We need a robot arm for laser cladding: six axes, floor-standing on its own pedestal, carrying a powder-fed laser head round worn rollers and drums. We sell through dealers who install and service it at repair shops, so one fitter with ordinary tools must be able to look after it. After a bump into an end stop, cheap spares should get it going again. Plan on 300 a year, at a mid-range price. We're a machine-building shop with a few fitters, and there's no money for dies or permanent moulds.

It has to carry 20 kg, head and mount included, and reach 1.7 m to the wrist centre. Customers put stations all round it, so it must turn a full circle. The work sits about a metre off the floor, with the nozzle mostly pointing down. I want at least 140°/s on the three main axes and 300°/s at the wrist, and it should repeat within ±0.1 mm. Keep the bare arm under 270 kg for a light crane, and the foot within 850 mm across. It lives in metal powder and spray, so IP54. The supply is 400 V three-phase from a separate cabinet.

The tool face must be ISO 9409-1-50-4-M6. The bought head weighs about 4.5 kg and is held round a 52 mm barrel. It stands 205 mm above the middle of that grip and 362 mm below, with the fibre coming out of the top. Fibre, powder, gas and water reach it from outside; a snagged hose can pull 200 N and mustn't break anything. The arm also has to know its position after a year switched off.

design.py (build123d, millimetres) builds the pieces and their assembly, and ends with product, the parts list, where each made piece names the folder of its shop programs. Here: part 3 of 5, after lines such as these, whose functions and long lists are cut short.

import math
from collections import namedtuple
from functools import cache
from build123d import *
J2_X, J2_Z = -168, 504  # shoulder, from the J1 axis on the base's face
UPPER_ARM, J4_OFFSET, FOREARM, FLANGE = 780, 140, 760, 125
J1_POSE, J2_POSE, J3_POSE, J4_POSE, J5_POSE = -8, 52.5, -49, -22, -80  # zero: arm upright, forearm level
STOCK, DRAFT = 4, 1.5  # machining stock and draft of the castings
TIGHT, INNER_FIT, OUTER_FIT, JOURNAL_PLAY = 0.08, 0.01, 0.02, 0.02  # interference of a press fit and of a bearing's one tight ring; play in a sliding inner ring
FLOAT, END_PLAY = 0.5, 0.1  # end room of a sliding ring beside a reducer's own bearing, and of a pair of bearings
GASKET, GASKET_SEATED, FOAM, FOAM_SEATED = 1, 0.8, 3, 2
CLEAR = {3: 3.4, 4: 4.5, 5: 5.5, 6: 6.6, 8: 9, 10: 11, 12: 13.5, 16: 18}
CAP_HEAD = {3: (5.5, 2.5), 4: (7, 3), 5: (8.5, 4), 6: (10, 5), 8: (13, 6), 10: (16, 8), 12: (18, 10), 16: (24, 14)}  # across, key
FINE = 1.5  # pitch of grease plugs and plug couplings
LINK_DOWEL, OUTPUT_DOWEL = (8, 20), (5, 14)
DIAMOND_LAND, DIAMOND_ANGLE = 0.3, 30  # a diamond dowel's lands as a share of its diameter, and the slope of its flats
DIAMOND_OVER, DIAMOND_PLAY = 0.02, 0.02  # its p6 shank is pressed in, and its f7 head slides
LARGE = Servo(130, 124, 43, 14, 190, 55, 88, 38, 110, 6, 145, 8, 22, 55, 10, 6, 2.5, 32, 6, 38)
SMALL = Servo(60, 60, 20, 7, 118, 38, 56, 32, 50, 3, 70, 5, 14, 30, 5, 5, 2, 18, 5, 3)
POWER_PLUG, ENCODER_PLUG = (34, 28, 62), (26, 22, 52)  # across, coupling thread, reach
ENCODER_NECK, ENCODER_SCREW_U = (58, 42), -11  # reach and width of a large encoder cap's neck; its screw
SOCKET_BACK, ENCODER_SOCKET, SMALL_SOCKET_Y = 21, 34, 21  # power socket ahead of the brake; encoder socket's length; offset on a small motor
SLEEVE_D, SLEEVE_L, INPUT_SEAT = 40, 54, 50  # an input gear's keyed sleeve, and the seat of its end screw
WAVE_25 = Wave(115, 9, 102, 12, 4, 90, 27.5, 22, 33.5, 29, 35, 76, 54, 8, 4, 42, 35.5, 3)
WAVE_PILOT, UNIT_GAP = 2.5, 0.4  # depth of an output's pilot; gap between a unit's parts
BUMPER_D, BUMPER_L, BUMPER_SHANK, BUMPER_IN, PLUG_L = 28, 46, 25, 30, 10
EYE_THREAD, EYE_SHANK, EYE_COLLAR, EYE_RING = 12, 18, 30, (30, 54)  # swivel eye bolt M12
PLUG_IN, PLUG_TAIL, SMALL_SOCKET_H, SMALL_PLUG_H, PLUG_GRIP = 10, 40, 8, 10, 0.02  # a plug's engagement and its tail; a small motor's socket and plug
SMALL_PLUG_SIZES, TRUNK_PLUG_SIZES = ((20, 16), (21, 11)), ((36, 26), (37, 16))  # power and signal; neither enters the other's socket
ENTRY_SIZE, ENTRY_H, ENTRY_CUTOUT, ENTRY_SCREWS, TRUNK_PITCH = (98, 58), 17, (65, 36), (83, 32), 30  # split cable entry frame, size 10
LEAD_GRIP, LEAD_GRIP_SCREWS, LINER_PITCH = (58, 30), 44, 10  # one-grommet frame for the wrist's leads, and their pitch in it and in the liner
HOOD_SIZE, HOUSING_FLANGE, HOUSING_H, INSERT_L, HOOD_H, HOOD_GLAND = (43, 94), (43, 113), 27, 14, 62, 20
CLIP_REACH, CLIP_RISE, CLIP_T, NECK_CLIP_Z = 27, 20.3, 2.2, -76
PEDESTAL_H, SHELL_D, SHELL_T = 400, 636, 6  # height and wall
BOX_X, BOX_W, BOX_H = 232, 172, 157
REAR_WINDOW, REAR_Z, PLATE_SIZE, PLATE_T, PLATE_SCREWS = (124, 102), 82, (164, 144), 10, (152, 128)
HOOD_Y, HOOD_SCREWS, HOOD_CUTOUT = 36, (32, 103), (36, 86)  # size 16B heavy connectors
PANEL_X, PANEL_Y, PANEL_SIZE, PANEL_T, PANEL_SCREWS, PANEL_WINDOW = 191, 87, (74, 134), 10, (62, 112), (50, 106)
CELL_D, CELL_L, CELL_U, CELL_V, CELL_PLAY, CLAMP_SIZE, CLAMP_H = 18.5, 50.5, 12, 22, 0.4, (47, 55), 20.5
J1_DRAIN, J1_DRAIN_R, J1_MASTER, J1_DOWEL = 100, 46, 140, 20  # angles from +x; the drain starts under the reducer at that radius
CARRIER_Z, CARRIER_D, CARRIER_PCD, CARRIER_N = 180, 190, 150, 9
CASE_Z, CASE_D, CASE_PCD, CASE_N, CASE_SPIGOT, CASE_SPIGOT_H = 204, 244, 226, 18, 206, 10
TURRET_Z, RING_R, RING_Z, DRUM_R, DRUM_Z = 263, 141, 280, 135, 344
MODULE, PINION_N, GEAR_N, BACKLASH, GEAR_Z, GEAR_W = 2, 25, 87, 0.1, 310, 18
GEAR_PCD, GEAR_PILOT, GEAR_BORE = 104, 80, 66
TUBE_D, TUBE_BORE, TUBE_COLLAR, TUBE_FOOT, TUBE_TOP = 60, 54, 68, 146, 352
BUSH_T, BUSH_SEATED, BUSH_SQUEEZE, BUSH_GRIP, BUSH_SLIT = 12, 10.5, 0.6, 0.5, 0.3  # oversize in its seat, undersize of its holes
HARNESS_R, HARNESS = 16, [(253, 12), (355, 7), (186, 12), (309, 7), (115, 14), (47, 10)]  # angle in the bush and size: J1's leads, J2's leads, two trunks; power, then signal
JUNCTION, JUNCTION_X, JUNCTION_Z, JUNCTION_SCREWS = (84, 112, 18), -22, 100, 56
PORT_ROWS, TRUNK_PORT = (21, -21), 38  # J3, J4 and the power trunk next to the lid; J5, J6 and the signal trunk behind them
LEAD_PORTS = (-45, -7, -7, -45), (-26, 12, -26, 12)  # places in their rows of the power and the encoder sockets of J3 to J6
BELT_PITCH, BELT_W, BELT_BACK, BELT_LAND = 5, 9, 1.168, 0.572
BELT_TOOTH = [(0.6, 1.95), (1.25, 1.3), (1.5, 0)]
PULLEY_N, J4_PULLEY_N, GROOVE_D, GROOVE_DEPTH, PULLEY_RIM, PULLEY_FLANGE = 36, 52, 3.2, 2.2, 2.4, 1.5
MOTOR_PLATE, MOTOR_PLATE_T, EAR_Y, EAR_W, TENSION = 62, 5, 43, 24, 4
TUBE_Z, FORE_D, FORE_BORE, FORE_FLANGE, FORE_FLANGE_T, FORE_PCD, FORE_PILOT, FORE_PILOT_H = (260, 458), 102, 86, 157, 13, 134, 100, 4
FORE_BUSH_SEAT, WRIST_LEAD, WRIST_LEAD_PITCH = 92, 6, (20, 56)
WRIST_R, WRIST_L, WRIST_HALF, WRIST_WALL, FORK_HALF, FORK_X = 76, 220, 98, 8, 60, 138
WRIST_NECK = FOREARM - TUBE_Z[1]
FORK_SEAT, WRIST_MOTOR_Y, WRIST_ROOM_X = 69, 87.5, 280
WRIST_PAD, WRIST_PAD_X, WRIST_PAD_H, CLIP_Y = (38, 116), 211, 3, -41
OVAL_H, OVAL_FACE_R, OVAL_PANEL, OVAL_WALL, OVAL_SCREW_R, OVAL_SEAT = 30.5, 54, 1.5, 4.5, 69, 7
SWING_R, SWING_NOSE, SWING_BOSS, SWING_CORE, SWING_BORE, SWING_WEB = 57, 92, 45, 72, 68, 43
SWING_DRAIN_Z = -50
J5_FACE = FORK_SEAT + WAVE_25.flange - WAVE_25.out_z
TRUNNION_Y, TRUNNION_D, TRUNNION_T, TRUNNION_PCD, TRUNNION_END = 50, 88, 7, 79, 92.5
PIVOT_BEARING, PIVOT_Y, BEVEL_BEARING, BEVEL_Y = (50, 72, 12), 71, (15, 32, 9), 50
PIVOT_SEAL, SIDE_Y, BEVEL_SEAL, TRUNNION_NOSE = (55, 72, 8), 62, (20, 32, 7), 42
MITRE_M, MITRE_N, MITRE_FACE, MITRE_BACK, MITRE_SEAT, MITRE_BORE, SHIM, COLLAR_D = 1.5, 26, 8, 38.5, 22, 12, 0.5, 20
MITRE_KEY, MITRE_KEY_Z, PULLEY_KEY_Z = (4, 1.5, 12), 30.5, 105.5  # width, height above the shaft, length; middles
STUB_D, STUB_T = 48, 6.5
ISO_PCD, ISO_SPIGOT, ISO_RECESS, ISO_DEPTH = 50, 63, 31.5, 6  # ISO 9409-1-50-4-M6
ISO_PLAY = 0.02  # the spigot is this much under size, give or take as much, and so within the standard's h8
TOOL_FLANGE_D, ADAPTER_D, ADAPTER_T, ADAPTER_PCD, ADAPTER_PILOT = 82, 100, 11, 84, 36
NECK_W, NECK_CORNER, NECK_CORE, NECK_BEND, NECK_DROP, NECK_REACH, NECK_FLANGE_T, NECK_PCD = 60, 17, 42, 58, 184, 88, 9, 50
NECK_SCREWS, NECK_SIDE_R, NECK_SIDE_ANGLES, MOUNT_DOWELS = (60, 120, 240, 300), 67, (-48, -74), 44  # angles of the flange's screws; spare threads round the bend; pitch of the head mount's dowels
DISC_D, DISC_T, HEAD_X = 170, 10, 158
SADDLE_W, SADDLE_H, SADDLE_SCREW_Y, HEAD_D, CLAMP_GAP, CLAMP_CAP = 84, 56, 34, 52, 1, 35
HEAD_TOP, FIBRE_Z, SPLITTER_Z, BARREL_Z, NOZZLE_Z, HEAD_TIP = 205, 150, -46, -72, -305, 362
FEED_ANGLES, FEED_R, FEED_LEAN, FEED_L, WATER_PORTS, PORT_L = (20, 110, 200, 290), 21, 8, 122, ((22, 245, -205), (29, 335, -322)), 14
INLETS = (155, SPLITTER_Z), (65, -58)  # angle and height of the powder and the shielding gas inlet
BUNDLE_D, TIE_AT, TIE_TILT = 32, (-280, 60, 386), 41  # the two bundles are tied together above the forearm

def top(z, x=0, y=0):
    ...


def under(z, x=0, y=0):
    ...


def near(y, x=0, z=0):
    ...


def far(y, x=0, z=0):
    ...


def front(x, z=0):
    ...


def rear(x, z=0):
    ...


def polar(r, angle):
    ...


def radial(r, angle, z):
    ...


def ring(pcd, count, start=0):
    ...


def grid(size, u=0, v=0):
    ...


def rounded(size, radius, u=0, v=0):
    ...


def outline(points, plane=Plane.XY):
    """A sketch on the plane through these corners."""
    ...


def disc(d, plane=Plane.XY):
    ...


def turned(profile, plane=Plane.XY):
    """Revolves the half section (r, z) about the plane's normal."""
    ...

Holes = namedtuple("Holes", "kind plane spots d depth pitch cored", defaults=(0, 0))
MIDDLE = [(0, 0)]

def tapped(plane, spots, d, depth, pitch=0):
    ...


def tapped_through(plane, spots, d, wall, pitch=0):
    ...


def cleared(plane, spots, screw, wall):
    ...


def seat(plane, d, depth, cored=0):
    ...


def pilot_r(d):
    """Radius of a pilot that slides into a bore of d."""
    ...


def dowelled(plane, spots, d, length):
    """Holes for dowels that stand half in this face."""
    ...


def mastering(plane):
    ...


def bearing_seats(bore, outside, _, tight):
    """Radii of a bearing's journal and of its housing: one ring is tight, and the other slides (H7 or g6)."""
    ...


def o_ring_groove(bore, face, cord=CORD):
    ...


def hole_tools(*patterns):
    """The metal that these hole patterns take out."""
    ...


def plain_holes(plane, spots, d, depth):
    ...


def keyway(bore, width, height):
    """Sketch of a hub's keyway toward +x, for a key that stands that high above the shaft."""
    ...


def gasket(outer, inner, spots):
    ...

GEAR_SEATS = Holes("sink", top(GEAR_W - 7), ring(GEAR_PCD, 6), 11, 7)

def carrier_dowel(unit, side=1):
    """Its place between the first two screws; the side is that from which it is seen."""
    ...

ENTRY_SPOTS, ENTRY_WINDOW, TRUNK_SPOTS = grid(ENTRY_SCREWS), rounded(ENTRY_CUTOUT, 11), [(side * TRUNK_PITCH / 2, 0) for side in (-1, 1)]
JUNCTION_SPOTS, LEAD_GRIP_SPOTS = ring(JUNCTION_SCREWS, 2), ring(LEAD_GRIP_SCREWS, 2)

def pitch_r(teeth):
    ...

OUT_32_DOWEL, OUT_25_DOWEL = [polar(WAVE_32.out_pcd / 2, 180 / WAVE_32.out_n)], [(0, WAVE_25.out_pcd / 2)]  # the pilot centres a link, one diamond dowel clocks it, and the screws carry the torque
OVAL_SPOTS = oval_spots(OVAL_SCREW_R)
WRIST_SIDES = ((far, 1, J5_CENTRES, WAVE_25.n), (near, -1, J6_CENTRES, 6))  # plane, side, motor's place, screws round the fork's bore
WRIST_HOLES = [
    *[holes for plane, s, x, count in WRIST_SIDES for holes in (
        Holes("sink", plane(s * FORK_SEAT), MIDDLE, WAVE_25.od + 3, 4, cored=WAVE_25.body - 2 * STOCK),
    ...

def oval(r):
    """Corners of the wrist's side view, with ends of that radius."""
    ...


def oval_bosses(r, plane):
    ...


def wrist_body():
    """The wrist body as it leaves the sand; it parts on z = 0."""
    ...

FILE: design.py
@cache
def wrist_room():
    """The wrist's core: both belt pockets, the motor room between them, the fork's bores and the neck."""
    out, inner = WRIST_HALF + 2 * STOCK, oval(WRIST_R - WRIST_WALL)
    with BuildPart() as room:
        extrude(outline(inner, near(0)), amount=out, both=True)
        extrude(outline(rounded((2 * (FORK_X + WRIST_WALL), 2 * (FORK_SEAT + 3)), 24)), amount=WRIST_R, both=True, mode=Mode.SUBTRACT)
        split(bisect_by=rear(WRIST_ROOM_X), keep=Keep.BOTTOM)
        extrude(oval_bosses(7.5, near(0)), amount=out, both=True, mode=Mode.SUBTRACT)
        for plane, s, x, _ in WRIST_SIDES:
            for v in (-1, 1):  # bosses for a motor plate's ears
                extrude(outline(rounded((EAR_W - 2, 50), 6, x, v * (EAR_Y + 17.5)), plane(s * (WRIST_MOTOR_Y - 20))), amount=20 + STOCK, mode=Mode.SUBTRACT)
            extrude(disc(WAVE_25.body - 2 * STOCK, plane(s * (FORK_HALF - STOCK))), amount=out - FORK_HALF + STOCK)
        add(turned([(0, 0), (10, 0), (8, 15, 2), (0, 15)], under(WRIST_R, WRIST_PAD_X, CLIP_Y)), mode=Mode.SUBTRACT)  # under the hose clip's thread
        extrude(disc(FORE_BORE - 6, rear(WRIST_L)), amount=WRIST_NECK - WRIST_L + 2 * STOCK)
    return room.part


def make_wrist_body():
    with BuildPart() as wrist:
        add(wrist_body())
        add(wrist_room(), mode=Mode.SUBTRACT)
        for face in (near(-WRIST_HALF), far(WRIST_HALF), rear(WRIST_NECK)):
            split(bisect_by=face, keep=Keep.BOTTOM)
        add(hole_tools(*WRIST_HOLES), mode=Mode.SUBTRACT)
    return wrist.part


OVAL_SEATS = Holes("sink", top(OVAL_SEAT), OVAL_SPOTS, 11, OVAL_H)
OVAL_HOLES = [OVAL_SEATS, cleared(OVAL_SEATS.plane, OVAL_SPOTS, 5, OVAL_SEAT)]


def oval_dome(wall, low):
    """A cover's half section, swept round the oval."""
    r, panel = WRIST_R - wall, [(OVAL_FACE_R - 1, OVAL_H), (OVAL_FACE_R - 3, OVAL_H + OVAL_PANEL), (0, OVAL_H + OVAL_PANEL)]
    half = [(0, low), (r, low), (r - 0.4, 5), (r - 2, 6), (r - 4.5, OVAL_H - 11, 18), (OVAL_FACE_R + 2, OVAL_H, 8), *panel] if not wall else \
           [(0, low), (r - 2.2, low), (r - 4.2, OVAL_H - 12.5, 13), (OVAL_FACE_R + 1, OVAL_H - wall, 5), (0, OVAL_H - wall)]
    with BuildPart() as dome:
        for x, way in ((0, 1), (WRIST_L, -1)):
            revolve(outline(half, Plane((x, 0, 0), (0, way, 0), (way, 0, 0))), Axis((x, 0, 0), (0, 0, 1)), 180)
        extrude(outline(half[1:-1] + [(-u, v, *corner) for u, v, *corner in reversed(half[1:-1])], rear(0)), amount=WRIST_L, dir=(1, 0, 0))
    return dome.part


def oval_body():
    return oval_dome(0, -STOCK / 2)


def oval_room():
    with BuildPart() as room:
        add(oval_dome(OVAL_WALL, -STOCK))
        for x, y in OVAL_SPOTS:
            add(turned([(0, -STOCK), (8, -STOCK), (9.5, OVAL_H), (0, OVAL_H)], top(0, x, y)), mode=Mode.SUBTRACT)
    return room.part


def make_oval_cover():
    with BuildPart() as cover:
        add(oval_body())
        add(oval_room(), mode=Mode.SUBTRACT)
        split(bisect_by=Plane.XY)
        add(hole_tools(*OVAL_HOLES), mode=Mode.SUBTRACT)
    return cover.part


def oval_gasket_outline():
    with BuildSketch() as band:
        add(outline(oval(WRIST_R)))
        add(outline(oval(WRIST_R - WRIST_WALL)), mode=Mode.SUBTRACT)
        add(oval_bosses(6, Plane.XY))
        add(oval_bosses(CLEAR[5] / 2, Plane.XY), mode=Mode.SUBTRACT)
    return band.sketch

def make_oval_gasket():
    with BuildPart() as band:
        extrude(oval_gasket_outline(), amount=GASKET)
    return band.part


TRUNNION_SPOTS, OUT_25_SPOTS = ring(TRUNNION_PCD, 6), ring(WAVE_25.out_pcd, WAVE_25.out_n, 22.5)
SWING_PLUGS = top(SWING_R - 1), radial(SWING_R - 2, 0, SWING_DRAIN_Z)  # grease goes in at one and out at the other
SWING_HOLES = [
    Holes("sink", far(J5_FACE + WAVE_PILOT), MIDDLE, 2 * SWING_BOSS + 4, STOCK + 1),
    seat(far(J5_FACE + WAVE_PILOT), WAVE_25.out_d, WAVE_PILOT),
    cleared(far(J5_FACE), OUT_25_SPOTS, 4, J5_FACE - SWING_WEB),
    dowelled(far(J5_FACE), [(u, -v) for u, v in OUT_25_DOWEL], *OUTPUT_DOWEL),
    Holes("sink", near(-TRUNNION_Y), MIDDLE, 2 * SWING_BOSS + 6, 9, cored=SWING_BORE - 2 * STOCK),
    seat(near(-TRUNNION_Y), SWING_BORE, TRUNNION_Y - TRUNNION_NOSE + 1, cored=SWING_BORE - 2 * STOCK),
    Holes("recess", near(1 - TRUNNION_NOSE), MIDDLE, SWING_BORE - 3, TRUNNION_NOSE - 1 + SWING_WEB, cored=SWING_BORE - 2 * STOCK),
    tapped(near(-TRUNNION_Y), TRUNNION_SPOTS, 4, 11),
    seat(under(-SWING_NOSE), WAVE_25.body, WAVE_25.depth + 1, cored=SWING_CORE),
    tapped(under(-SWING_NOSE), ring(WAVE_25.pcd, WAVE_25.n), 4, 9),
    *[tapped(plane, MIDDLE, 12, 24, FINE) for plane in SWING_PLUGS],
    mastering(radial(SWING_R - 2, 180, 0)),
]


@cache
def swing_body():
    """The swinging housing as it leaves the sand; it parts on x = 0."""
    with BuildPart() as body:
        add(turned([(0, -SWING_NOSE - STOCK), (SWING_R, -SWING_NOSE - STOCK), (SWING_R, -76), (SWING_R - 2, -72), (SWING_R - 2, SWING_R - 1, 42), (0, SWING_R - 1)]))
        add(turned([(0, 1 - SWING_R), (SWING_BOSS + 1, 1 - SWING_R), (SWING_BOSS, J5_FACE + WAVE_PILOT + 3), (0, J5_FACE + WAVE_PILOT + 3)], far(0)))
    return body.part


@cache
def swing_room():
    with BuildPart() as room:
        add(turned([(0, -SWING_NOSE - 2 * STOCK), (SWING_CORE / 2, -SWING_NOSE - 2 * STOCK), (SWING_CORE / 2, SWING_CORE / 2 + 4, 30), (0, SWING_CORE / 2 + 4)]))
        extrude(disc(SWING_BORE - 2 * STOCK, near(SWING_WEB - 3)), amount=SWING_WEB - 3 + TRUNNION_Y + 2 * STOCK)
    return room.part


def make_swinging_housing():
    with BuildPart() as housing:
        add(swing_body())
        add(swing_room(), mode=Mode.SUBTRACT)
        split(bisect_by=under(-SWING_NOSE), keep=Keep.BOTTOM)
        add(hole_tools(*SWING_HOLES), mode=Mode.SUBTRACT)
    return housing.part


# The wrist's shafts and sleeves are drawn with z measured from the wrist centre
INNER_BEVEL_END, OUTER_BEVEL_Y, PIVOT_END, SIDE_FACE = BEVEL_Y + BEVEL_BEARING[2], TRUNNION_END - BEVEL_BEARING[2], PIVOT_Y + PIVOT_BEARING[2], FORK_SEAT + WAVE_25.flange
(PIVOT_JOURNAL, PIVOT_HOUSING), (BEVEL_JOURNAL, BEVEL_HOUSING) = bearing_seats(*PIVOT_BEARING, "inner"), bearing_seats(*BEVEL_BEARING, "inner")
TRUNNION = [(BEVEL_HOUSING, TRUNNION_NOSE, -0.5), (pilot_r(SWING_BORE), TRUNNION_NOSE, -0.8), (pilot_r(SWING_BORE), TRUNNION_Y), (TRUNNION_D / 2, TRUNNION_Y, -0.3), (TRUNNION_D / 2, TRUNNION_Y + TRUNNION_T, -0.5),
            (PIVOT_SEAL[0] / 2, TRUNNION_Y + TRUNNION_T), (PIVOT_SEAL[0] / 2, PIVOT_Y - 2), (PIVOT_SEAL[0] / 2 - 1, PIVOT_Y), (PIVOT_JOURNAL, PIVOT_Y), (PIVOT_JOURNAL, PIVOT_END),
            (PIVOT_BEARING[0] / 2 - 1, PIVOT_END + 2), (PIVOT_BEARING[0] / 2 - 1, TRUNNION_END, -0.8), (BEVEL_HOUSING, TRUNNION_END, -0.5), (BEVEL_HOUSING, OUTER_BEVEL_Y - END_PLAY),
            (BEVEL_BEARING[1] / 2 - 2, OUTER_BEVEL_Y - END_PLAY), (BEVEL_BEARING[1] / 2 - 2, INNER_BEVEL_END), (BEVEL_HOUSING, INNER_BEVEL_END)]
TRUNNION_HOLES = cleared(top(TRUNNION_Y + TRUNNION_T), TRUNNION_SPOTS, 4, TRUNNION_T)
SIDE_PIECE = [(PIVOT_HOUSING, SIDE_Y, -0.8), (pilot_r(WAVE_25.body), SIDE_Y, -0.8), (pilot_r(WAVE_25.body), FORK_SEAT), (WAVE_25.od / 2, FORK_SEAT, -0.3), (WAVE_25.od / 2, SIDE_FACE, -0.5),
              (PIVOT_BEARING[1] / 2 + 6, SIDE_FACE), (PIVOT_BEARING[1] / 2 + 6, PIVOT_END + 4, -1), (PIVOT_BEARING[1] / 2 - 3, PIVOT_END + 4, -0.5), (PIVOT_BEARING[1] / 2 - 3, PIVOT_END + FLOAT), (PIVOT_HOUSING, PIVOT_END + FLOAT)]
SIDE_PIECE_HOLES = cleared(top(SIDE_FACE), ring(WAVE_25.pcd, 6), 4, SIDE_FACE - FORK_SEAT)
MITRE_END = [(0, MITRE_SEAT + 0.5), (MITRE_BORE / 2, MITRE_SEAT + 0.5, -0.5), (MITRE_BORE / 2, MITRE_BACK + SHIM), (COLLAR_D / 2, MITRE_BACK + SHIM, -1)]
SHAFT_END, STUB_FACE = WRIST_MOTOR_Y + SMALL.shaft_l, SWING_NOSE - WAVE_25.in_z
BEVEL_SHAFT = [*MITRE_END, (COLLAR_D / 2, BEVEL_Y), (BEVEL_JOURNAL, BEVEL_Y), (BEVEL_JOURNAL, TRUNNION_END - 0.5), (SMALL.shaft / 2, TRUNNION_END - 0.5), (SMALL.shaft / 2, SHAFT_END, -0.5), (0, SHAFT_END)]
BEVEL_STUB = [*MITRE_END, (COLLAR_D / 2, STUB_FACE - STUB_T, 1), (STUB_D / 2, STUB_FACE - STUB_T, -0.5), (STUB_D / 2, STUB_FACE + 2, -0.3), (WAVE_25.in_d / 2, STUB_FACE + 2, -0.5), (WAVE_25.in_d / 2, STUB_FACE), (0, STUB_FACE)]
BEVEL_SPACER = [(BEVEL_BEARING[0] / 2 + 0.25, 0), (COLLAR_D / 2, 0, -0.3), (COLLAR_D / 2, OUTER_BEVEL_Y - INNER_BEVEL_END, -0.3), (BEVEL_BEARING[0] / 2 + 0.25, OUTER_BEVEL_Y - INNER_BEVEL_END)]
MITRE_THREAD, PULLEY_THREAD = tapped(under(MITRE_SEAT + 0.5), MIDDLE, 4, 10), tapped(top(SHAFT_END), MIDDLE, 5, 11)
STUB_HOLES = cleared(under(STUB_FACE - STUB_T), ring(WAVE_25.in_pcd, 6), 3, STUB_T - 0.9)
MITRE_KEYSEAT = (MITRE_BORE, *MITRE_KEY, MITRE_KEY_Z)  # shaft, key's width, height above the shaft, length, middle
PULLEY_KEYSEAT = (SMALL.shaft, SMALL.key, SMALL.key_h, 16, PULLEY_KEY_Z)


def key_floor(shaft, width, height, length, z):
    """The plane on which a square key lies in its seat."""
    return rear(shaft / 2 + height - width, z)


def keyseat(*sizes):
    with BuildPart() as pocket:
        extrude(outline(rounded((sizes[1], sizes[3]), sizes[1] / 2), key_floor(*sizes)), amount=sizes[1])
    return pocket.part


def make_trunnion():
    """The swinging housing's second pivot; the J6 bevel shaft runs inside it."""
    with BuildPart() as trunnion:
        add(turned(TRUNNION))
        add(hole_tools(TRUNNION_HOLES), mode=Mode.SUBTRACT)
    return trunnion.part


def make_side_piece():
    with BuildPart() as side:
        add(turned(SIDE_PIECE))
        add(hole_tools(SIDE_PIECE_HOLES), mode=Mode.SUBTRACT)
    return side.part


def make_bevel_shaft():
    with BuildPart() as shaft:
        add(turned(BEVEL_SHAFT))
        add([keyseat(*MITRE_KEYSEAT), keyseat(*PULLEY_KEYSEAT), *hole_tools(MITRE_THREAD, PULLEY_THREAD)], mode=Mode.SUBTRACT)
    return shaft.part


def make_bevel_stub():
    with BuildPart() as stub:
        add(turned(BEVEL_STUB))
        add([keyseat(*MITRE_KEYSEAT), *hole_tools(MITRE_THREAD, STUB_HOLES)], mode=Mode.SUBTRACT)
    return stub.part


def make_bevel_spacer():
    return turned(BEVEL_SPACER)


# ================================================================ tool flange and head mount
FLANGE_T, SPIGOT_R = FLANGE - SWING_NOSE - WAVE_25.out_z, (ISO_SPIGOT - ISO_PLAY) / 2
TOOL_FLANGE = [(0, 0), (WAVE_25.out_d / 2, 0), (WAVE_25.out_d / 2, -WAVE_PILOT, -0.5), (TOOL_FLANGE_D / 2, -WAVE_PILOT, -0.3), (TOOL_FLANGE_D / 2, FLANGE_T - ISO_DEPTH, -0.5),
               (SPIGOT_R, FLANGE_T - ISO_DEPTH), (SPIGOT_R, FLANGE_T, -0.3), (ISO_RECESS / 2, FLANGE_T, -0.5), (ISO_RECESS / 2, FLANGE_T - ISO_DEPTH), (0, FLANGE_T - ISO_DEPTH)]
ISO_SPOTS, ISO_DOWEL = ring(ISO_PCD, 4, 45), [(ISO_PCD / 2, 0)]
FLANGE_SEATS = Holes("sink", top(FLANGE_T - 5), OUT_25_SPOTS, 7.5, 5)
FLANGE_HOLES = [FLANGE_SEATS, cleared(FLANGE_SEATS.plane, OUT_25_SPOTS, 4, FLANGE_T - 5), tapped_through(top(FLANGE_T), ISO_SPOTS, 6, FLANGE_T), Holes("ream", top(FLANGE_T), ISO_DOWEL, 6, 6.5),
                Holes("ream", top(FLANGE_T), OUT_25_DOWEL, OUTPUT_DOWEL[0], FLANGE_T + 1)]


def make_tool_flange():  # ISO 9409-1-50-4-M6
    with BuildPart() as flange:
        add(turned(TOOL_FLANGE))
        add(hole_tools(*FLANGE_HOLES), mode=Mode.SUBTRACT)
    return flange.part


ADAPTER = [(0, 0), (ISO_SPIGOT / 2, 0), (ISO_SPIGOT / 2, 1 - ISO_DEPTH, -0.8), (ADAPTER_D / 2, 1 - ISO_DEPTH, -1), (ADAPTER_D / 2, ADAPTER_T, -0.5), (pilot_r(ADAPTER_PILOT), ADAPTER_T),
           (pilot_r(ADAPTER_PILOT), ADAPTER_T + 4, -0.8), (0, ADAPTER_T + 4)]
ADAPTER_SEATS = Holes("sink", top(ADAPTER_T - 6.5), ISO_SPOTS, 11, 6.5)
NECK_SPOTS, NECK_DOWEL_SPOTS = [polar(ADAPTER_PCD / 2, angle) for angle in NECK_SCREWS], [(ADAPTER_PCD / 2, 0)]  # the screws stand beside the bend, where a straight driver reaches them
ADAPTER_HOLES = [ADAPTER_SEATS, cleared(ADAPTER_SEATS.plane, ISO_SPOTS, 6, ADAPTER_T - 6.5), tapped_through(top(ADAPTER_T), NECK_SPOTS, 6, ADAPTER_T + ISO_DEPTH - 1), Holes("ream", top(ADAPTER_T), ISO_DOWEL, 6, ADAPTER_T + 1),
                 dowelled(top(ADAPTER_T), NECK_DOWEL_SPOTS, 6, 16), mastering(radial(ADAPTER_D / 2, 180, (ADAPTER_T + 1 - ISO_DEPTH) / 2))]


def make_tool_adapter():
    with BuildPart() as adapter:
        add(turned(ADAPTER))
        add(hole_tools(*ADAPTER_HOLES), mode=Mode.SUBTRACT)
    return adapter.part


NECK_END, NECK_END_SPOTS, MOUNT_DOWEL_SPOTS = front(-NECK_REACH, -NECK_DROP), ring(NECK_PCD, 4, 45), ring(MOUNT_DOWELS, 2)  # the dowels pass through the disc into the saddle
NECK_SEAT_R = ADAPTER_PCD / 2 - 5.5  # the flange's back is faced down to it for the screws
NECK_CLIP = tapped_through(far(NECK_W / 2, 0, NECK_CLIP_Z), MIDDLE, 6, (NECK_W - NECK_CORE) / 2)
NECK_SIDE = tapped(near(-NECK_W / 2, -NECK_BEND, NECK_BEND - NECK_DROP), [polar(NECK_SIDE_R, angle) for angle in NECK_SIDE_ANGLES], 5, 13)
NECK_HOLES = [NECK_CLIP, NECK_SIDE, seat(top(0), ADAPTER_PILOT, 5, cored=ADAPTER_PILOT - 2 * STOCK), cleared(top(0), NECK_SPOTS, 6, NECK_FLANGE_T), Holes("ream", top(0), NECK_DOWEL_SPOTS, 6, NECK_FLANGE_T + STOCK),
              tapped(NECK_END, NECK_END_SPOTS, 6, 15), dowelled(NECK_END, MOUNT_DOWEL_SPOTS, 6, 28 - DISC_T)]


def neck_path(start, end):
    with BuildLine(near(0)) as path:
        FilletPolyline((0, start), (0, -NECK_DROP), (-NECK_REACH - end, -NECK_DROP), radius=NECK_BEND)
    return path.wire()


@cache
def neck_body():
    """The gooseneck as it leaves the sand; it parts in the plane of its bend."""
    half = NECK_W / 2
    side = [(half + 0.5, 0), (half - 0.5, half, NECK_CORNER), (0.5 - half, half, NECK_CORNER)]
    with BuildPart() as body:
        sweep(outline(side + [(-u, -v, *corner) for u, v, *corner in side]), neck_path(0, STOCK))
        add(turned([(0, -NECK_FLANGE_T - STOCK), (ADAPTER_D / 2, -NECK_FLANGE_T - 2, 2), (ADAPTER_D / 2, STOCK), (0, STOCK)]))
    return body.part


@cache
def neck_room():
    with BuildPart() as room:
        sweep(disc(NECK_CORE, top(-14)), neck_path(-14, -20))
        extrude(disc(ADAPTER_PILOT - 2 * STOCK, under(2 * STOCK)), amount=30)
        extrude(disc(ADAPTER_PILOT - 2 * STOCK, NECK_END.offset(-24)), amount=24 + 2 * STOCK)
    return room.part


def make_gooseneck():
    with BuildPart() as neck:
        add(neck_body())
        add(neck_room(), mode=Mode.SUBTRACT)
        for face in (top(0), NECK_END):
            split(bisect_by=face, keep=Keep.BOTTOM)
        add(turned(grid((ADAPTER_D / 2, STOCK), NECK_SEAT_R + ADAPTER_D / 4, -NECK_FLANGE_T - STOCK / 2)), mode=Mode.SUBTRACT)
        add(hole_tools(*NECK_HOLES), mode=Mode.SUBTRACT)
    return neck.part


SADDLE_T = HEAD_X - NECK_REACH - DISC_T
SADDLE_SPOTS, CAP_SPOTS = grid((2 * SADDLE_SCREW_Y, 14)), grid((2 * SADDLE_SCREW_Y, SADDLE_H - 14))
DISC_SEATS = Holes("sink", top(DISC_T - 6.5), NECK_END_SPOTS, 11, 6.5)
DISC_HOLES = [DISC_SEATS, cleared(DISC_SEATS.plane, NECK_END_SPOTS, 6, DISC_T - 6.5), tapped_through(top(DISC_T), SADDLE_SPOTS, 6, DISC_T), Holes("ream", top(DISC_T), MOUNT_DOWEL_SPOTS, 6, DISC_T + 1)]


def make_disc_mount():
    with BuildPart() as mount:
        extrude(disc(DISC_D), amount=DISC_T)
        add(hole_tools(*DISC_HOLES), mode=Mode.SUBTRACT)
    return mount.part


SADDLE_SEATS = Holes("sink", top(12), SADDLE_SPOTS, 11, SADDLE_T - 12)
SADDLE_HOLES = [SADDLE_SEATS, cleared(SADDLE_SEATS.plane, SADDLE_SPOTS, 6, 12), tapped(top(SADDLE_T - CLAMP_GAP / 2), CAP_SPOTS, 6, 15), dowelled(under(0), MOUNT_DOWEL_SPOTS, 6, 28 - DISC_T)]
CAP_SEATS = Holes("sink", top(12), CAP_SPOTS, 11, CLAMP_CAP - 12)
CAP_HOLES = [CAP_SEATS, cleared(CAP_SEATS.plane, CAP_SPOTS, 6, 12)]


def saddle_outline():
    """End view of the saddle, x across and y from the disc toward the head."""
    with BuildSketch() as end:
        add(outline([(-SADDLE_W / 2, 0, -1), (SADDLE_W / 2, 0, -1), (SADDLE_W / 2, SADDLE_T - CLAMP_GAP / 2), (-SADDLE_W / 2, SADDLE_T - CLAMP_GAP / 2)]))
        with Locations((0, SADDLE_T)):
            Circle(HEAD_D / 2, mode=Mode.SUBTRACT)
    return end.sketch


def cap_outline():
    with BuildSketch() as end:
        add(outline([(-SADDLE_W / 2, CLAMP_GAP / 2), (SADDLE_W / 2, CLAMP_GAP / 2), (SADDLE_W / 2, CLAMP_CAP, -16), (-SADDLE_W / 2, CLAMP_CAP, -16)]))
        Circle(HEAD_D / 2, mode=Mode.SUBTRACT)
    return end.sketch


def clamp_half(end, holes):
    with BuildPart() as half:
        extrude(Plane.XZ * end, amount=SADDLE_H / 2, both=True)
        add(hole_tools(*holes), mode=Mode.SUBTRACT)
    return half.part


def make_head_saddle():
    return clamp_half(saddle_outline(), SADDLE_HOLES)


def make_head_cap():
    return clamp_half(cap_outline(), CAP_HOLES)


# ================================================================ bought parts
def hexagon(across, plane):
    with BuildSketch(plane) as sketch:
        RegularPolygon(across / 2, 6, major_radius=False)
    return sketch.sketch


def tube(bore, outside, low, high, plane=Plane.XY):
    return turned([(bore / 2, low), (outside / 2, low), (outside / 2, high), (bore / 2, high)], plane)


@cache
def make_screw(d, length, button=False):
    across, key = CAP_HEAD[d]
    head = [(0.95 * d, 0), (0.95 * d, 0.1 * d), (0.55 * d, 0.55 * d, d / 2), (0, 0.55 * d)] if button else [(across / 2, 0), (across / 2, d, -0.1 * d), (0, d)]
    with BuildPart() as screw:
        add(turned([(0, -length), (d / 2, -length, -0.5), (d / 2, 0), *head]))
        extrude(hexagon(0.6 * d if button else key, under(head[-1][1])), amount=0.55 * head[-1][1], mode=Mode.SUBTRACT)
    return screw.part


def make_washer(bore, outside, thickness):
    return tube(bore, outside, 0, thickness)


def make_dowel(d, length):
    return turned([(0, 0), (d / 2, 0, -0.6), (d / 2, length, -0.6), (0, length)])


def make_diamond_dowel(d, length):
    """The upper half is its press shank. The lower half slides in on two lands along x: it clocks a piece, and leaves the distance along y to the pilot or the round dowel."""
    shank, head, land, slope = (d + DIAMOND_OVER) / 2, (d - DIAMOND_PLAY) / 2, DIAMOND_LAND * d / 2, math.tan(math.radians(DIAMOND_ANGLE))
    with BuildPart() as pin:
        add(turned([(0, 0), (head, 0, -0.6), (head, length / 2), (shank, length / 2), (shank, length, -0.6), (0, length)]))
        with BuildSketch():
            Circle(d)
            Polygon(*[(u, v * slope) for u, v in ring(2 * (math.sqrt(head ** 2 - land ** 2) + land / slope), 4)], align=None, mode=Mode.SUBTRACT)
        extrude(amount=length / 2, mode=Mode.SUBTRACT)
    return pin.part


def make_key(shaft, width, height, length, z):
    return keyseat(shaft, width, height, length, z)


def make_lock_nut():  # ISO 4032 M16
    with BuildPart() as nut:
        add(turned([(8, 0), (13.8, 0, -1.6), (13.8, 14.8, -1.6), (8, 14.8)]))
        extrude(hexagon(24, Plane.XY), amount=14.8, mode=Mode.INTERSECT)
    return nut.part


def make_o_ring(bore, cord):
    with BuildPart() as o_ring:
        Torus((bore + cord) / 2, cord / 2)
    return o_ring.part


def make_inner_ring(bore, outside, width):
    land = bore + 0.32 * (outside - bore)
    return turned([(bore / 2, 0, -0.5), (land / 2, 0), (land / 2, width), (bore / 2, width, -0.5)])


def make_outer_ring(bore, outside, width):
    inside = bore + 0.32 * (outside - bore) + 0.6
    return turned([(inside / 2, 0), (outside / 2, 0, -0.3), (outside / 2, width, -0.3), (inside / 2, width)])


def make_shaft_seal(bore, outside, width):
    """Its open side, with the lip's spring, faces +z."""
    r, lip = bore / 2, [(0.3, 0.28), (0.25, 0.42), (0.36, 0.6), (0.36, 0.88), (0.23, 0.95), (0, 0.72), (0.2, 0.28), (0.22, 0)]
    return turned([(outside / 2, 0, -0.7), (outside / 2, width, -0.7), (outside / 2 - 3, width), (outside / 2 - 3, 0.28 * width), *[(r + a * width, b * width) for a, b in lip]])


def make_grease_plug():  # DIN 906 M12 x 1.5
    with BuildPart() as plug:
        add(turned([(0, -PLUG_L), (6, -PLUG_L, -0.9), (6, 0, -0.9), (0, 0)]))
        extrude(hexagon(6, under(0)), amount=5, mode=Mode.SUBTRACT)
    return plug.part


def make_cable_entry():
    """Its frame comes apart along the trunks, and a slit rubber insert grips each."""
    with BuildPart() as entry:
        extrude(outline(rounded(ENTRY_SIZE, 5)), amount=ENTRY_H)
        extrude(outline(grid((ENTRY_SIZE[0], 0.6)), top(ENTRY_H - 0.5)), amount=0.5, mode=Mode.SUBTRACT)
        for spot, (_, d) in zip(TRUNK_SPOTS, HARNESS[4:]):
            extrude(outline(rounded((21, 21), 1, *spot), top(ENTRY_H - 1)), amount=3)
            extrude(disc(d - BUSH_GRIP, top(0, *spot)), amount=ENTRY_H + 2, mode=Mode.SUBTRACT)
        add(hole_tools(plain_holes(top(ENTRY_H), ENTRY_SPOTS, CLEAR[5], ENTRY_H)), mode=Mode.SUBTRACT)
    return entry.part


def make_lead_grip():
    """A split frame, whose slit rubber insert grips the wrist's four leads."""
    with BuildPart() as grip:
        extrude(outline(rounded(LEAD_GRIP, 5)), amount=ENTRY_H)
        extrude(outline(rounded((21, 21), 1), top(ENTRY_H)), amount=1)
        add(hole_tools(plain_holes(top(ENTRY_H + 1), grid((LINER_PITCH, LINER_PITCH)), WRIST_LEAD - BUSH_GRIP, ENTRY_H + 1), plain_holes(top(ENTRY_H), LEAD_GRIP_SPOTS, CLEAR[4], ENTRY_H)), mode=Mode.SUBTRACT)
    return grip.part


def make_standoff(d, length, stud):
    with BuildPart() as standoff:
        extrude(hexagon({3: 5.5, 5: 8}[d], Plane.XY), amount=length)
        extrude(disc(d, under(0)), amount=stud)
        extrude(disc(d, under(length)), amount=2 * d, mode=Mode.SUBTRACT)
    return standoff.part


def make_cell():
    return turned([(0, -CELL_L / 2), (CELL_D / 2, -CELL_L / 2, 1), (CELL_D / 2, CELL_L / 2, 1), (0, CELL_L / 2)])


def make_eye_bolt():  # its eye swivels on its screw into the sling's pull
    with BuildPart() as bolt:
        add(turned([(0, -EYE_SHANK), (EYE_THREAD / 2, -EYE_SHANK, -1), (EYE_THREAD / 2, 0), (EYE_COLLAR / 2, 0), (EYE_COLLAR / 2, 5), (4, 11), (0, 11)]))
        with Locations(Location((0, 0, EYE_RING[1] / 2 + 1), (90, 0, 0))):
            Torus(sum(EYE_RING) / 4, (EYE_RING[1] - EYE_RING[0]) / 4)
    return bolt.part


def make_hose_clip():
    """A rubber-lined P-clip; its screw stands on the origin and the bundle runs along x."""
    with BuildPart() as clip:
        add(tube(BUNDLE_D, 2 * CLIP_RISE, -7.5, 7.5, Plane((0, -CLIP_REACH, CLIP_RISE), (0, 0, 1), (1, 0, 0))))
        extrude(outline([(-7, 1 - CLIP_REACH), (7, 1 - CLIP_REACH), (7, 7.5, 6), (-7, 7.5, 6)]), amount=CLIP_T)
        extrude(disc(6.4), amount=CLIP_T, mode=Mode.SUBTRACT)
    return clip.part


def make_connector_housing():  # size 16B, with its insert and two locking levers
    with BuildPart() as housing:
        extrude(outline(rounded(HOUSING_FLANGE, 4)), amount=4)
        extrude(outline(rounded(HOOD_SIZE, 5)), amount=HOUSING_H)
        extrude(outline(rounded((HOOD_CUTOUT[0] - 2, HOOD_CUTOUT[1] - 6), 2), under(0)), amount=INSERT_L)
        for v in (-30, 30):
            extrude(outline([(8, v - 6, 5), (HOUSING_H - 1, v - 9, 4), (HOUSING_H - 1, v + 9, 4), (8, v + 6, 5)], Plane((0, 0, 0), (0, 0, 1), (-1, 0, 0))), amount=HOOD_SIZE[0] / 2 + 3, both=True)
            extrude(disc(8, Plane((0, v, HOUSING_H - 9), (0, 0, 1), (1, 0, 0))), amount=HOOD_SIZE[0] / 2 + 5, both=True)  # the lever's pivots
        add(hole_tools(plain_holes(top(4), grid(HOOD_SCREWS), CLEAR[4], 4)), mode=Mode.SUBTRACT)
    return housing.part


def make_connector_gasket():
    return gasket(rounded(HOUSING_FLANGE, 4), rounded(HOOD_CUTOUT, 3), grid(HOOD_SCREWS))


def make_connector_hood():
    with BuildPart() as hood:
        loft([outline(rounded((HOOD_SIZE[0], high), 5), top(z)) for z, high in ((0, HOOD_SIZE[1]), (HOOD_H - 22, HOOD_SIZE[1] - 4), (HOOD_H, HOOD_SIZE[1] - 26))], ruled=True)
        extrude(hexagon(29, top(HOOD_H)), amount=8)
        add(turned([(0, HOOD_H), (13, HOOD_H), (13, HOOD_H + HOOD_GLAND, 4), (0, HOOD_H + HOOD_GLAND)]))
    return hood.part


def plug_nose(size, grow=0):
    """Its cut corner keys it."""
    first, second, third, fourth = grid([side - 4 + 2 * grow for side in size])
    return [first, second, (*third, -3), fourth]


LEAD_SOCKETS = [[top(JUNCTION[2], PORT_ROWS[n // 2], v) for n, v in enumerate(ports)] for ports in LEAD_PORTS]
TRUNK_SOCKETS = [top(JUNCTION[2], u, TRUNK_PORT) for u in PORT_ROWS]


def make_junction_block():
    """Keyed sockets that part the two trunks into the leads of J3 to J6."""
    with BuildPart() as block:
        extrude(outline(rounded(JUNCTION[:2], 8)), amount=JUNCTION[2])
        add(hole_tools(plain_holes(under(0), JUNCTION_SPOTS, 4, 10)), mode=Mode.SUBTRACT)
        for size, mouths in (*zip(SMALL_PLUG_SIZES, LEAD_SOCKETS), *zip(TRUNK_PLUG_SIZES, zip(TRUNK_SOCKETS))):
            for mouth in mouths:
                extrude(outline(plug_nose(size), mouth), amount=PLUG_IN / 2, dir=(0, 0, -1), mode=Mode.SUBTRACT)
    return block.part


# ---------------------------------------------------------------- servo motors: flange on z = 0, shaft toward -z, sockets toward +x
def servo_section(m, z):
    half, notch = m.body / 2, m.notch
    quarter = [(half, notch, -m.body / 40), (notch, notch, m.body / 25), (notch, half, -m.body / 40)]
    return outline([(*tuple(Vector(u, v).rotate(Axis.Z, a))[:2], r) for a in (0, 90, 180, 270) for u, v, r in quarter], top(z))


def sockets(m):
    """The mouths of a motor's power and encoder sockets."""
    heights = m.length - m.brake - SOCKET_BACK, m.length + m.cap_l / 2
    if m is SMALL:
        return [Plane((m.body / 2 + SMALL_SOCKET_H, SMALL_SOCKET_Y, z), (0, 0, -1), (1, 0, 0)) for z in heights]
    return [Plane((x, 0, z), (0, 0, -1), (1, 0, 0)) for x, z in zip((m.body / 2 + m.socket, m.cap_d / 2 + ENCODER_SOCKET), heights)]


def socket(m, k):
    mouth, (across, thread, _) = sockets(m)[k], (POWER_PLUG, ENCODER_PLUG)[k]
    with BuildPart() as body:
        if m is SMALL:
            size = SMALL_PLUG_SIZES[k]
            extrude(outline(grid(size), mouth), amount=-SMALL_SOCKET_H - 1)
            extrude(outline(plug_nose(size), mouth), amount=-PLUG_IN / 2, mode=Mode.SUBTRACT)
            if k:
                extrude(outline(grid((size[0], 6), 0, -size[1] / 2), mouth.offset(-SMALL_SOCKET_H)), amount=12 - m.body / 2)
        else:
            extrude(disc(thread, mouth), amount=-PLUG_IN - 1)
            extrude(outline(rounded((across, across + 2), 3), mouth.offset(-PLUG_IN - 1)), amount=PLUG_IN + 1 + (m.cap_d / 2 - 10 if k else m.body / 2 - 2) - mouth.origin.X)
    return body.part


@cache
def make_stator(m):
    with BuildPart() as stator:
        extrude(outline(rounded((m.frame, m.frame), m.frame / 12)), amount=m.flange)
        add(turned([(0, -m.pilot_h), (pilot_r(m.pilot), -m.pilot_h, -0.5), (pilot_r(m.pilot), 0), (0, 0)]))
        extrude(servo_section(m, m.flange), amount=m.length - m.brake - m.flange)
        for angle in (90, 180, 270):  # a shallow panel between two grooves, on three sides
            for v, width in ((0, m.notch), (-0.75 * m.notch, m.notch / 8), (0.75 * m.notch, m.notch / 8)):
                extrude(outline(grid((m.length - m.brake - 2 * m.flange - 4, width), 0, v), radial(m.body / 2, angle, (m.length - m.brake + m.flange) / 2)), amount=-1, mode=Mode.SUBTRACT)
        add(socket(m, 0))
        add(turned([(0, -m.pilot_h), (m.shaft / 2 + 3.05, -m.pilot_h), (m.shaft / 2 + 3.05, 2 * m.flange), (0.28 * m.frame + 0.5, 2 * m.flange), (0.28 * m.frame + 0.5, m.length), (0, m.length)]), mode=Mode.SUBTRACT)
        add(hole_tools(plain_holes(top(m.flange), ring(m.pcd, 4, 45), CLEAR[m.screw], m.flange)), mode=Mode.SUBTRACT)
        if m is not SMALL:
            add(o_ring_groove(m.pilot + 3, under(0)), mode=Mode.SUBTRACT)
    return stator.part


@cache
def make_brake(m):
    with BuildPart() as brake:
        extrude(servo_section(m, m.length - m.brake), amount=m.brake)
        chamfer(brake.faces().sort_by(Axis.Z)[-1].edges(), 0.8)
        for spot in ring(m.cap_d + 0.14 * m.frame, 4, 45) * (m is not SMALL):  # heads of the tie screws
            extrude(disc(8.5, top(m.length, *spot)), amount=2.5)
            extrude(hexagon(4, top(m.length + 0.5, *spot)), amount=2, mode=Mode.SUBTRACT)
        Hole(m.shaft / 2 + 0.05)
    return brake.part


@cache
def make_encoder(m):
    with BuildPart() as encoder:
        add(turned([(m.shaft / 2 + 0.5, m.length), (m.cap_d / 2, m.length), (m.cap_d / 2, m.length + m.cap_l, 3), (0, m.length + m.cap_l), (0, m.length + 12), (m.shaft / 2 + 0.5, m.length + 12)]))
        add(socket(m, 1))
        if m is not SMALL:
            extrude(outline(rounded(ENCODER_NECK, 4, ENCODER_NECK[0] / 2), top(m.length + 2)), amount=m.cap_l - 3)
            extrude(disc(m.shaft + 1, top(m.length)), amount=12, mode=Mode.SUBTRACT)
            extrude(disc(8, top(m.length + m.cap_l, ENCODER_SCREW_U)), amount=1.5)
            extrude(hexagon(2.5, top(m.length + m.cap_l, ENCODER_SCREW_U)), amount=1.5, mode=Mode.SUBTRACT)
    return encoder.part


@cache
def make_rotor(m):
    r, magnets = m.shaft / 2, (2 * m.flange + 0.3, m.length - m.brake - 0.3)
    with BuildPart() as rotor:
        add(turned([(0, -m.shaft_l), (r - 0.01, -m.shaft_l, -0.5), (r - 0.01, -m.shoulder), (r + 3, -m.shoulder), (r + 3, magnets[0]), (0.28 * m.frame, magnets[0]), (0.28 * m.frame, magnets[1]), (r, magnets[1]),
                    (r, m.length + 10), (0, m.length + 10)]))
        add(keyseat(m.shaft, m.key, m.key_h, m.key_l, -(m.shaft_l + m.shoulder) / 2))
        extrude(disc(m.end, top(-m.shaft_l)), amount=3 * m.end, mode=Mode.SUBTRACT)
    return rotor.part


@cache
def make_motor_plug(across, thread, reach):
    """A right-angle plug with a coupling nut; its lead leaves toward +x."""
    r, bend = across / 2, reach - across / 2
    with BuildPart() as plug:
        add(turned([(thread / 2, -PLUG_IN), (r, -PLUG_IN, -1), (r, 9, -1), (r - 3, 9), (r - 3, 13), (r - 1, 13), (r - 1, 20), (r - 2.5, 22), (r - 2.5, bend), (0, bend), (0, 0), (thread / 2, 0)]))
        add(turned([(0, 1 - r), (r - 1, 1 - r, r - 5), (r - 1, r + 2), (r - 3, r + 2), (r - 3, r + 5), (r - 1, r + 5), (r - 1, PLUG_TAIL - 6), (r - 5, PLUG_TAIL), (0, PLUG_TAIL)], Plane((0, 0, bend), (0, 0, 1), (1, 0, 0))))
    return plug.part


@cache
def make_flat_plug(*size):
    with BuildPart() as plug:
        extrude(outline(rounded(size, 2)), amount=SMALL_PLUG_H)
        extrude(outline(plug_nose(size, PLUG_GRIP)), amount=-PLUG_IN / 2)
    return plug.part


# ---------------------------------------------------------------- reducers
J1_CASE_SPOTS, J1_INPUT_Z, J1_INPUT_D = ring(CASE_PCD, CASE_N, 10), 236, 90
J1_CARRIER_TOP, J1_RINGS = TURRET_Z + CASE_SPIGOT_H / 2, (CASE_SPIGOT + 3, CARRIER_PCD - 30)


def make_j1_case():
    inside, spigot = CARRIER_D / 2 + UNIT_GAP, pilot_r(CASE_SPIGOT)
    with BuildPart() as case:
        add(turned([(inside, CASE_Z), (CASE_D / 2, CASE_Z, -1), (CASE_D / 2, TURRET_Z, -1), (spigot, TURRET_Z), (spigot, TURRET_Z + CASE_SPIGOT_H, -0.8), (J1_INPUT_D / 2 + UNIT_GAP, TURRET_Z + CASE_SPIGOT_H),
                    (J1_INPUT_D / 2 + UNIT_GAP, J1_CARRIER_TOP + UNIT_GAP), (inside, J1_CARRIER_TOP + UNIT_GAP)]))
        add([o_ring_groove(J1_RINGS[0], top(TURRET_Z)), *hole_tools(plain_holes(top(TURRET_Z), J1_CASE_SPOTS, CLEAR[8], TURRET_Z - CASE_Z))], mode=Mode.SUBTRACT)
    return case.part


def make_j1_carrier():
    r, well = pilot_r(CARRIER_D), J1_INPUT_D / 2 + UNIT_GAP
    with BuildPart() as carrier:
        add(turned([(J1_DRAIN_R + 10, CARRIER_Z), (r, CARRIER_Z, -0.8), (r, J1_CARRIER_TOP), (well, J1_CARRIER_TOP), (well, J1_INPUT_Z - UNIT_GAP), (TUBE_D / 2 + 1, J1_INPUT_Z - UNIT_GAP),
                    (TUBE_D / 2 + 1, CARRIER_Z + 6), (J1_DRAIN_R + 10, CARRIER_Z + 6)]))
        add([o_ring_groove(J1_RINGS[1], under(CARRIER_Z)), *hole_tools(J1_CARRIER_THREADS, dowelled(under(CARRIER_Z), [polar(CARRIER_PCD / 2, -J1_DOWEL)], *LINK_DOWEL))], mode=Mode.SUBTRACT)
    return carrier.part

def make_j1_input():
    with BuildPart() as sleeve:
        add(turned([(GEAR_BORE / 2, J1_INPUT_Z), (J1_INPUT_D / 2, J1_INPUT_Z), (J1_INPUT_D / 2, GEAR_Z - 12), (GEAR_PCD / 2 + 8, GEAR_Z - 12), (GEAR_PCD / 2 + 8, GEAR_Z), (pilot_r(GEAR_PILOT), GEAR_Z),
                    (pilot_r(GEAR_PILOT), GEAR_Z + 4, -0.5), (GEAR_BORE / 2, GEAR_Z + 4)]))
        add(hole_tools(J1_INPUT_THREADS), mode=Mode.SUBTRACT)
    return sleeve.part


J1_CARRIER_THREADS, J1_INPUT_THREADS = plain_holes(under(CARRIER_Z), ring(CARRIER_PCD, CARRIER_N), 12, 21), plain_holes(top(GEAR_Z), GEAR_SEATS.spots, 6, 12)


def carrier_threads(unit):
    return plain_holes(top(unit.out_h), ring(unit.out_pcd, unit.out_n), unit.out_screw, 21)


def carrier_ring(unit):
    """Bore of a carrier's O-ring, which keeps the grease inside the bolt circle."""
    return unit.out_pcd - 26


def make_cycloid_case(unit):
    inside, spigot = unit.carrier / 2 + UNIT_GAP, pilot_r(unit.spigot)
    with BuildPart() as case:
        add(turned([(inside, -unit.spigot_h), (spigot, -unit.spigot_h, -0.8), (spigot, 0), (unit.od / 2, 0, -1), (unit.od / 2, unit.flange, -1), (spigot, unit.flange), (spigot, unit.body_h, -1), (inside, unit.body_h)]))
        add([o_ring_groove(unit.spigot + 3, under(0)), *hole_tools(plain_holes(top(unit.flange), ring(unit.pcd, unit.n), CLEAR[unit.screw], unit.flange))], mode=Mode.SUBTRACT)
    return case.part


def make_cycloid_carrier(unit):
    r, bore = pilot_r(unit.carrier), unit.stem / 2 + UNIT_GAP
    with BuildPart() as carrier:
        add(turned([(bore, 2 - unit.spigot_h, -1), (r, 2 - unit.spigot_h), (r, unit.out_h, -0.8), (32, unit.out_h), (32, unit.out_h - 8), (bore, unit.out_h - 8)]))
        add([o_ring_groove(carrier_ring(unit), top(unit.out_h)), *hole_tools(carrier_threads(unit), dowelled(top(unit.out_h), carrier_dowel(unit), *LINK_DOWEL))], mode=Mode.SUBTRACT)
    return carrier.part


def make_input_gear(unit, length):
    """It is sold with its reducer and keyed to the motor; z runs from the shoulder of the motor's shaft."""
    depth, stem = LARGE.shaft_l - LARGE.shoulder + 1, (unit.stem - JOURNAL_PLAY) / 2
    with BuildPart() as gear:
        add(turned([(LARGE.shaft / 2, 0, -0.5), (SLEEVE_D / 2, 0, -1), (SLEEVE_D / 2, SLEEVE_L, -2), (stem, SLEEVE_L), (stem, length, -2), (5.5, length), (5.5, INPUT_SEAT), (CLEAR[6] / 2, INPUT_SEAT),
                    (CLEAR[6] / 2, depth), (LARGE.shaft / 2, depth)]))
        extrude(keyway(LARGE.shaft, LARGE.key, LARGE.key_h), amount=depth, mode=Mode.SUBTRACT)
    return gear.part


def wave_threads(unit):
    """Tapped holes of a strain-wave unit's output and of its input shaft."""
    spots = OUT_25_SPOTS if unit is WAVE_25 else ring(unit.out_pcd, unit.out_n)
    return plain_holes(top(unit.out_z), spots, unit.out_screw, 8.5), plain_holes(under(-unit.in_z), ring(unit.in_pcd, 6), unit.in_screw, 6.5)


@cache
def make_wave_housing(unit):
    r, bore, well, nose = pilot_r(unit.body), unit.shaft / 2 + UNIT_GAP, unit.out_d / 2 + UNIT_GAP, unit.out_z - WAVE_PILOT - 1
    with BuildPart() as housing:
        add(turned([(bore, -unit.depth), (r, -unit.depth, -0.8), (r, 0), (unit.od / 2, 0, -0.3), (unit.od / 2, unit.flange, -0.3), (r, unit.flange), (r, nose, -0.8), (well, nose), (well, 2), (bore, 2)]))
        add(hole_tools(plain_holes(top(unit.flange), ring(unit.pcd, unit.n), CLEAR[unit.screw], unit.flange)), mode=Mode.SUBTRACT)
    return housing.part


@cache
def make_wave_output(unit):
    r, bore = pilot_r(unit.out_d), unit.shaft / 2 + UNIT_GAP
    with BuildPart() as output:
        add(turned([(bore, 2.3), (r, 2.3), (r, unit.out_z, -0.5), (bore, unit.out_z)]))
        add(hole_tools(wave_threads(unit)[0], dowelled(top(unit.out_z), OUT_25_DOWEL if unit is WAVE_25 else OUT_32_DOWEL, *OUTPUT_DOWEL)), mode=Mode.SUBTRACT)
    return output.part


@cache
def make_wave_input(unit):
    r, step = pilot_r(unit.in_d), -unit.depth - UNIT_GAP
    with BuildPart() as shaft:
        add(turned([(unit.bore / 2, -unit.in_z), (r, -unit.in_z, -0.3), (r, step), (unit.shaft / 2, step), (unit.shaft / 2, unit.out_z - 1), (unit.bore / 2, unit.out_z - 1)]))
        add(hole_tools(wave_threads(unit)[1]), mode=Mode.SUBTRACT)
    return shaft.part


@cache
def make_mitre_gear():
    """Its cone's apex is the origin."""
    cone, m = MITRE_M * MITRE_N / math.sqrt(2), MITRE_M
    flank = [(-1.7 * m, 1.02 * m), (-m, 0.97 * m), (-m / 2, 0.88 * m), (0, 0.74 * m), (m / 2, 0.56 * m), (m, 0.33 * m)]
    flank += [(h, -w) for h, w in reversed(flank)]
    with BuildPart() as tooth:
        loft([outline([(h * d / cone, w * d / cone) for h, w in flank], Plane((0, 0, 0), (1, 0, -1), (1, 0, 1)).offset(d)) for d in (cone - MITRE_FACE, cone)], ruled=True)
    with BuildPart() as gear:
        add(turned([(MITRE_BORE / 2, MITRE_SEAT), (8.5, MITRE_SEAT), (8.5, 14.6), (12.7, 14.6), (18.4, 21.1), (15, 25), (15, MITRE_BACK, -0.5), (MITRE_BORE / 2, MITRE_BACK)]))
        with PolarLocations(0, MITRE_N):
            add(tooth.part)
        extrude(keyway(MITRE_BORE, *MITRE_KEY[:2]), amount=MITRE_BACK, mode=Mode.SUBTRACT)
    return gear.part


def belt_run(driven, centres):
    """Pitch radii, the slant of the straight runs and their length."""
    r1, r2 = pitch_r(driven), pitch_r(PULLEY_N)
    slant = math.asin((r1 - r2) / centres)
    return r1, r2, slant, centres * math.cos(slant)


def make_belt(teeth, driven, centres):
    """It lies round the driven pulley on the origin and the motor's pulley on +x."""
    r1, r2, slant, run = belt_run(driven, centres)
    wrap = r2 * (math.pi - 2 * slant)

    def at(s, h):
        if s < run + wrap + run:
            angle = math.pi / 2 - slant - min(max(s - run, 0), wrap) / r2
            along = min(s - run, 0) + max(s - run - wrap, 0)
            return centres + (r2 + h) * math.cos(angle) + along * math.sin(angle), (r2 + h) * math.sin(angle) - along * math.cos(angle)
        return polar(r1 + h, math.degrees(slant - math.pi / 2 - (s - 2 * run - wrap) / r1))

    tooth = [(-u, h) for u, h in reversed(BELT_TOOTH)] + BELT_TOOTH
    ends = [at(s, BELT_BACK) for s in (0, run, run + wrap, 2 * run + wrap)]
    with BuildPart() as belt:
        with BuildSketch():
            with BuildLine():
                Line(ends[0], ends[1])
                ThreePointArc(ends[1], (centres + r2 + BELT_BACK, 0), ends[2])
                Line(ends[2], ends[3])
                ThreePointArc(ends[3], (-r1 - BELT_BACK, 0), ends[0])
            make_face()
            Polygon(*[at((k + 0.5) * BELT_PITCH + u, -BELT_LAND - h) for k in range(teeth) for u, h in tooth][::-1], align=None, mode=Mode.SUBTRACT)
        extrude(amount=BELT_W / 2, both=True)
    return belt.part


# ---------------------------------------------------------------- cladding head; z runs up from the middle of its clamp
FEED_PLANES = [Plane((*polar(FEED_R, a), NOZZLE_Z), (*polar(1, a + 90), 0), (*polar(math.sin(math.radians(FEED_LEAN)), a), math.cos(math.radians(FEED_LEAN)))) for a in FEED_ANGLES]
INLET_PLANES = [radial(HEAD_D / 2 + 5, a, z) for a, z in INLETS]
WATER_PLANES = [radial(r, a, z) for r, a, z in WATER_PORTS]


def make_head_optics():
    r, low = HEAD_D / 2, SADDLE_H / 2 + 2
    with BuildPart() as optics:
        add(turned([(0, BARREL_Z), (r, BARREL_Z), (r + 5, BARREL_Z + 6), (r + 5, -low, -1), (r, -low), (r, low + 2), (r - 3, low + 2), (r - 3, FIBRE_Z - 16), (r + 2, FIBRE_Z - 16), (r + 2, FIBRE_Z, -4), (0, FIBRE_Z)]))
        for z, high, size in ((SADDLE_H / 2, 46, 60), (low + 48, 40, 54)):  # cover-glass drawer, which bears on the saddle, and collimator
            extrude(outline(rounded((size, size), 7), top(z)), amount=high)
        for angle in (0, 180, 270):  # centring knobs
            add(turned([(0, -6), (9, -6), (9, 11, -1.5), (0, 11)], radial(27, angle, low + 66)))
        for plane in INLET_PLANES + [radial(r + 5, angle, SPLITTER_Z) for angle in FEED_ANGLES]:  # inlets, and the outlets of the powder splitter
            add(turned([(0, -4), (6, -4), (6, 8, -1), (0, 8)], plane))
    return optics.part


def make_fibre_connector():
    return turned([(0, FIBRE_Z), (21, FIBRE_Z), (21, FIBRE_Z + 36), (18, FIBRE_Z + 40), (18, HEAD_TOP, -2), (0, HEAD_TOP)])


def water_port(plane):
    return turned([(0, -8), (6, -8), (6, 5), (4, 5), (4, PORT_L), (0, PORT_L)], plane)


def make_head_barrel():
    with BuildPart() as barrel:
        add(turned([(0, NOZZLE_Z), (16, NOZZLE_Z), (16, -232), (22, -222), (22, -146), (30, -146, -1), (30, -136, -1), (26, -136), (26, BARREL_Z), (0, BARREL_Z)]))
        add(turned([(0, -4), (8, -4), (8, 6, -1), (0, 6)], radial(26, 250, -122)))
        add(water_port(WATER_PLANES[0]))
    return barrel.part


def make_powder_tube():
    with BuildPart() as feed:
        add(turned([(0, -6), (3, -6), (3, FEED_L - 38), (6.5, FEED_L - 34), (6.5, FEED_L, -1), (0, FEED_L)]))
        extrude(hexagon(14, top(FEED_L - 26)), amount=12)
    return feed.part


def make_head_nozzle():
    with BuildPart() as nozzle:
        add(turned([(0, -HEAD_TIP + 12), (3, -HEAD_TIP), (9, -HEAD_TIP), (25, -HEAD_TIP + 22), (25, -HEAD_TIP + 28), (30, -HEAD_TIP + 28, -1), (30, -HEAD_TIP + 40), (27, NOZZLE_Z, -1), (0, NOZZLE_Z)]))
        add(water_port(WATER_PLANES[1]))
        add([tube(0, 6, -6, 4, plane) for plane in FEED_PLANES], mode=Mode.SUBTRACT)
    return nozzle.part


# ================================================================ frames
def at(frame, plane, spots=MIDDLE):
    return [frame * plane.location * Pos(u, v) for u, v in spots]


def spin(angle):
    return Rot(0, 0, angle)


FLIP, FLOOR = Rot(180, 0, 0), Location()
TURRET = Pos(0, 0, PEDESTAL_H)
BASE = TURRET * spin(-J1_POSE)
ARM = TURRET * Pos(J2_X, 0, J2_Z) * Rot(0, J2_POSE - 90, 0)
ELBOW = ARM * Pos(UPPER_ARM, 0, 0) * Rot(0, J3_POSE + 90, 0)
J4 = ELBOW * front(0, J4_OFFSET).location
WRIST = ELBOW * Pos(-FOREARM, 0, J4_OFFSET) * Rot(J4_POSE, 0, 0)
FORE = WRIST * front(FOREARM).location
SWING = WRIST * Rot(0, J5_POSE + 90, 0)
TOOL = SWING * FLIP

PLATE = BASE * rear(BOX_X + GASKET_SEATED, REAR_Z).location
PANEL = BASE * far(PANEL_Y + GASKET_SEATED, PANEL_X, REAR_Z).location
BATTERY = PANEL * Rot(0, 180, 0)
SEATED = Pos(0, 0, -GASKET_SEATED)
HOODS = at(PLATE, top(PLATE_T + GASKET_SEATED), [(-HOOD_Y, 0), (HOOD_Y, 0)])
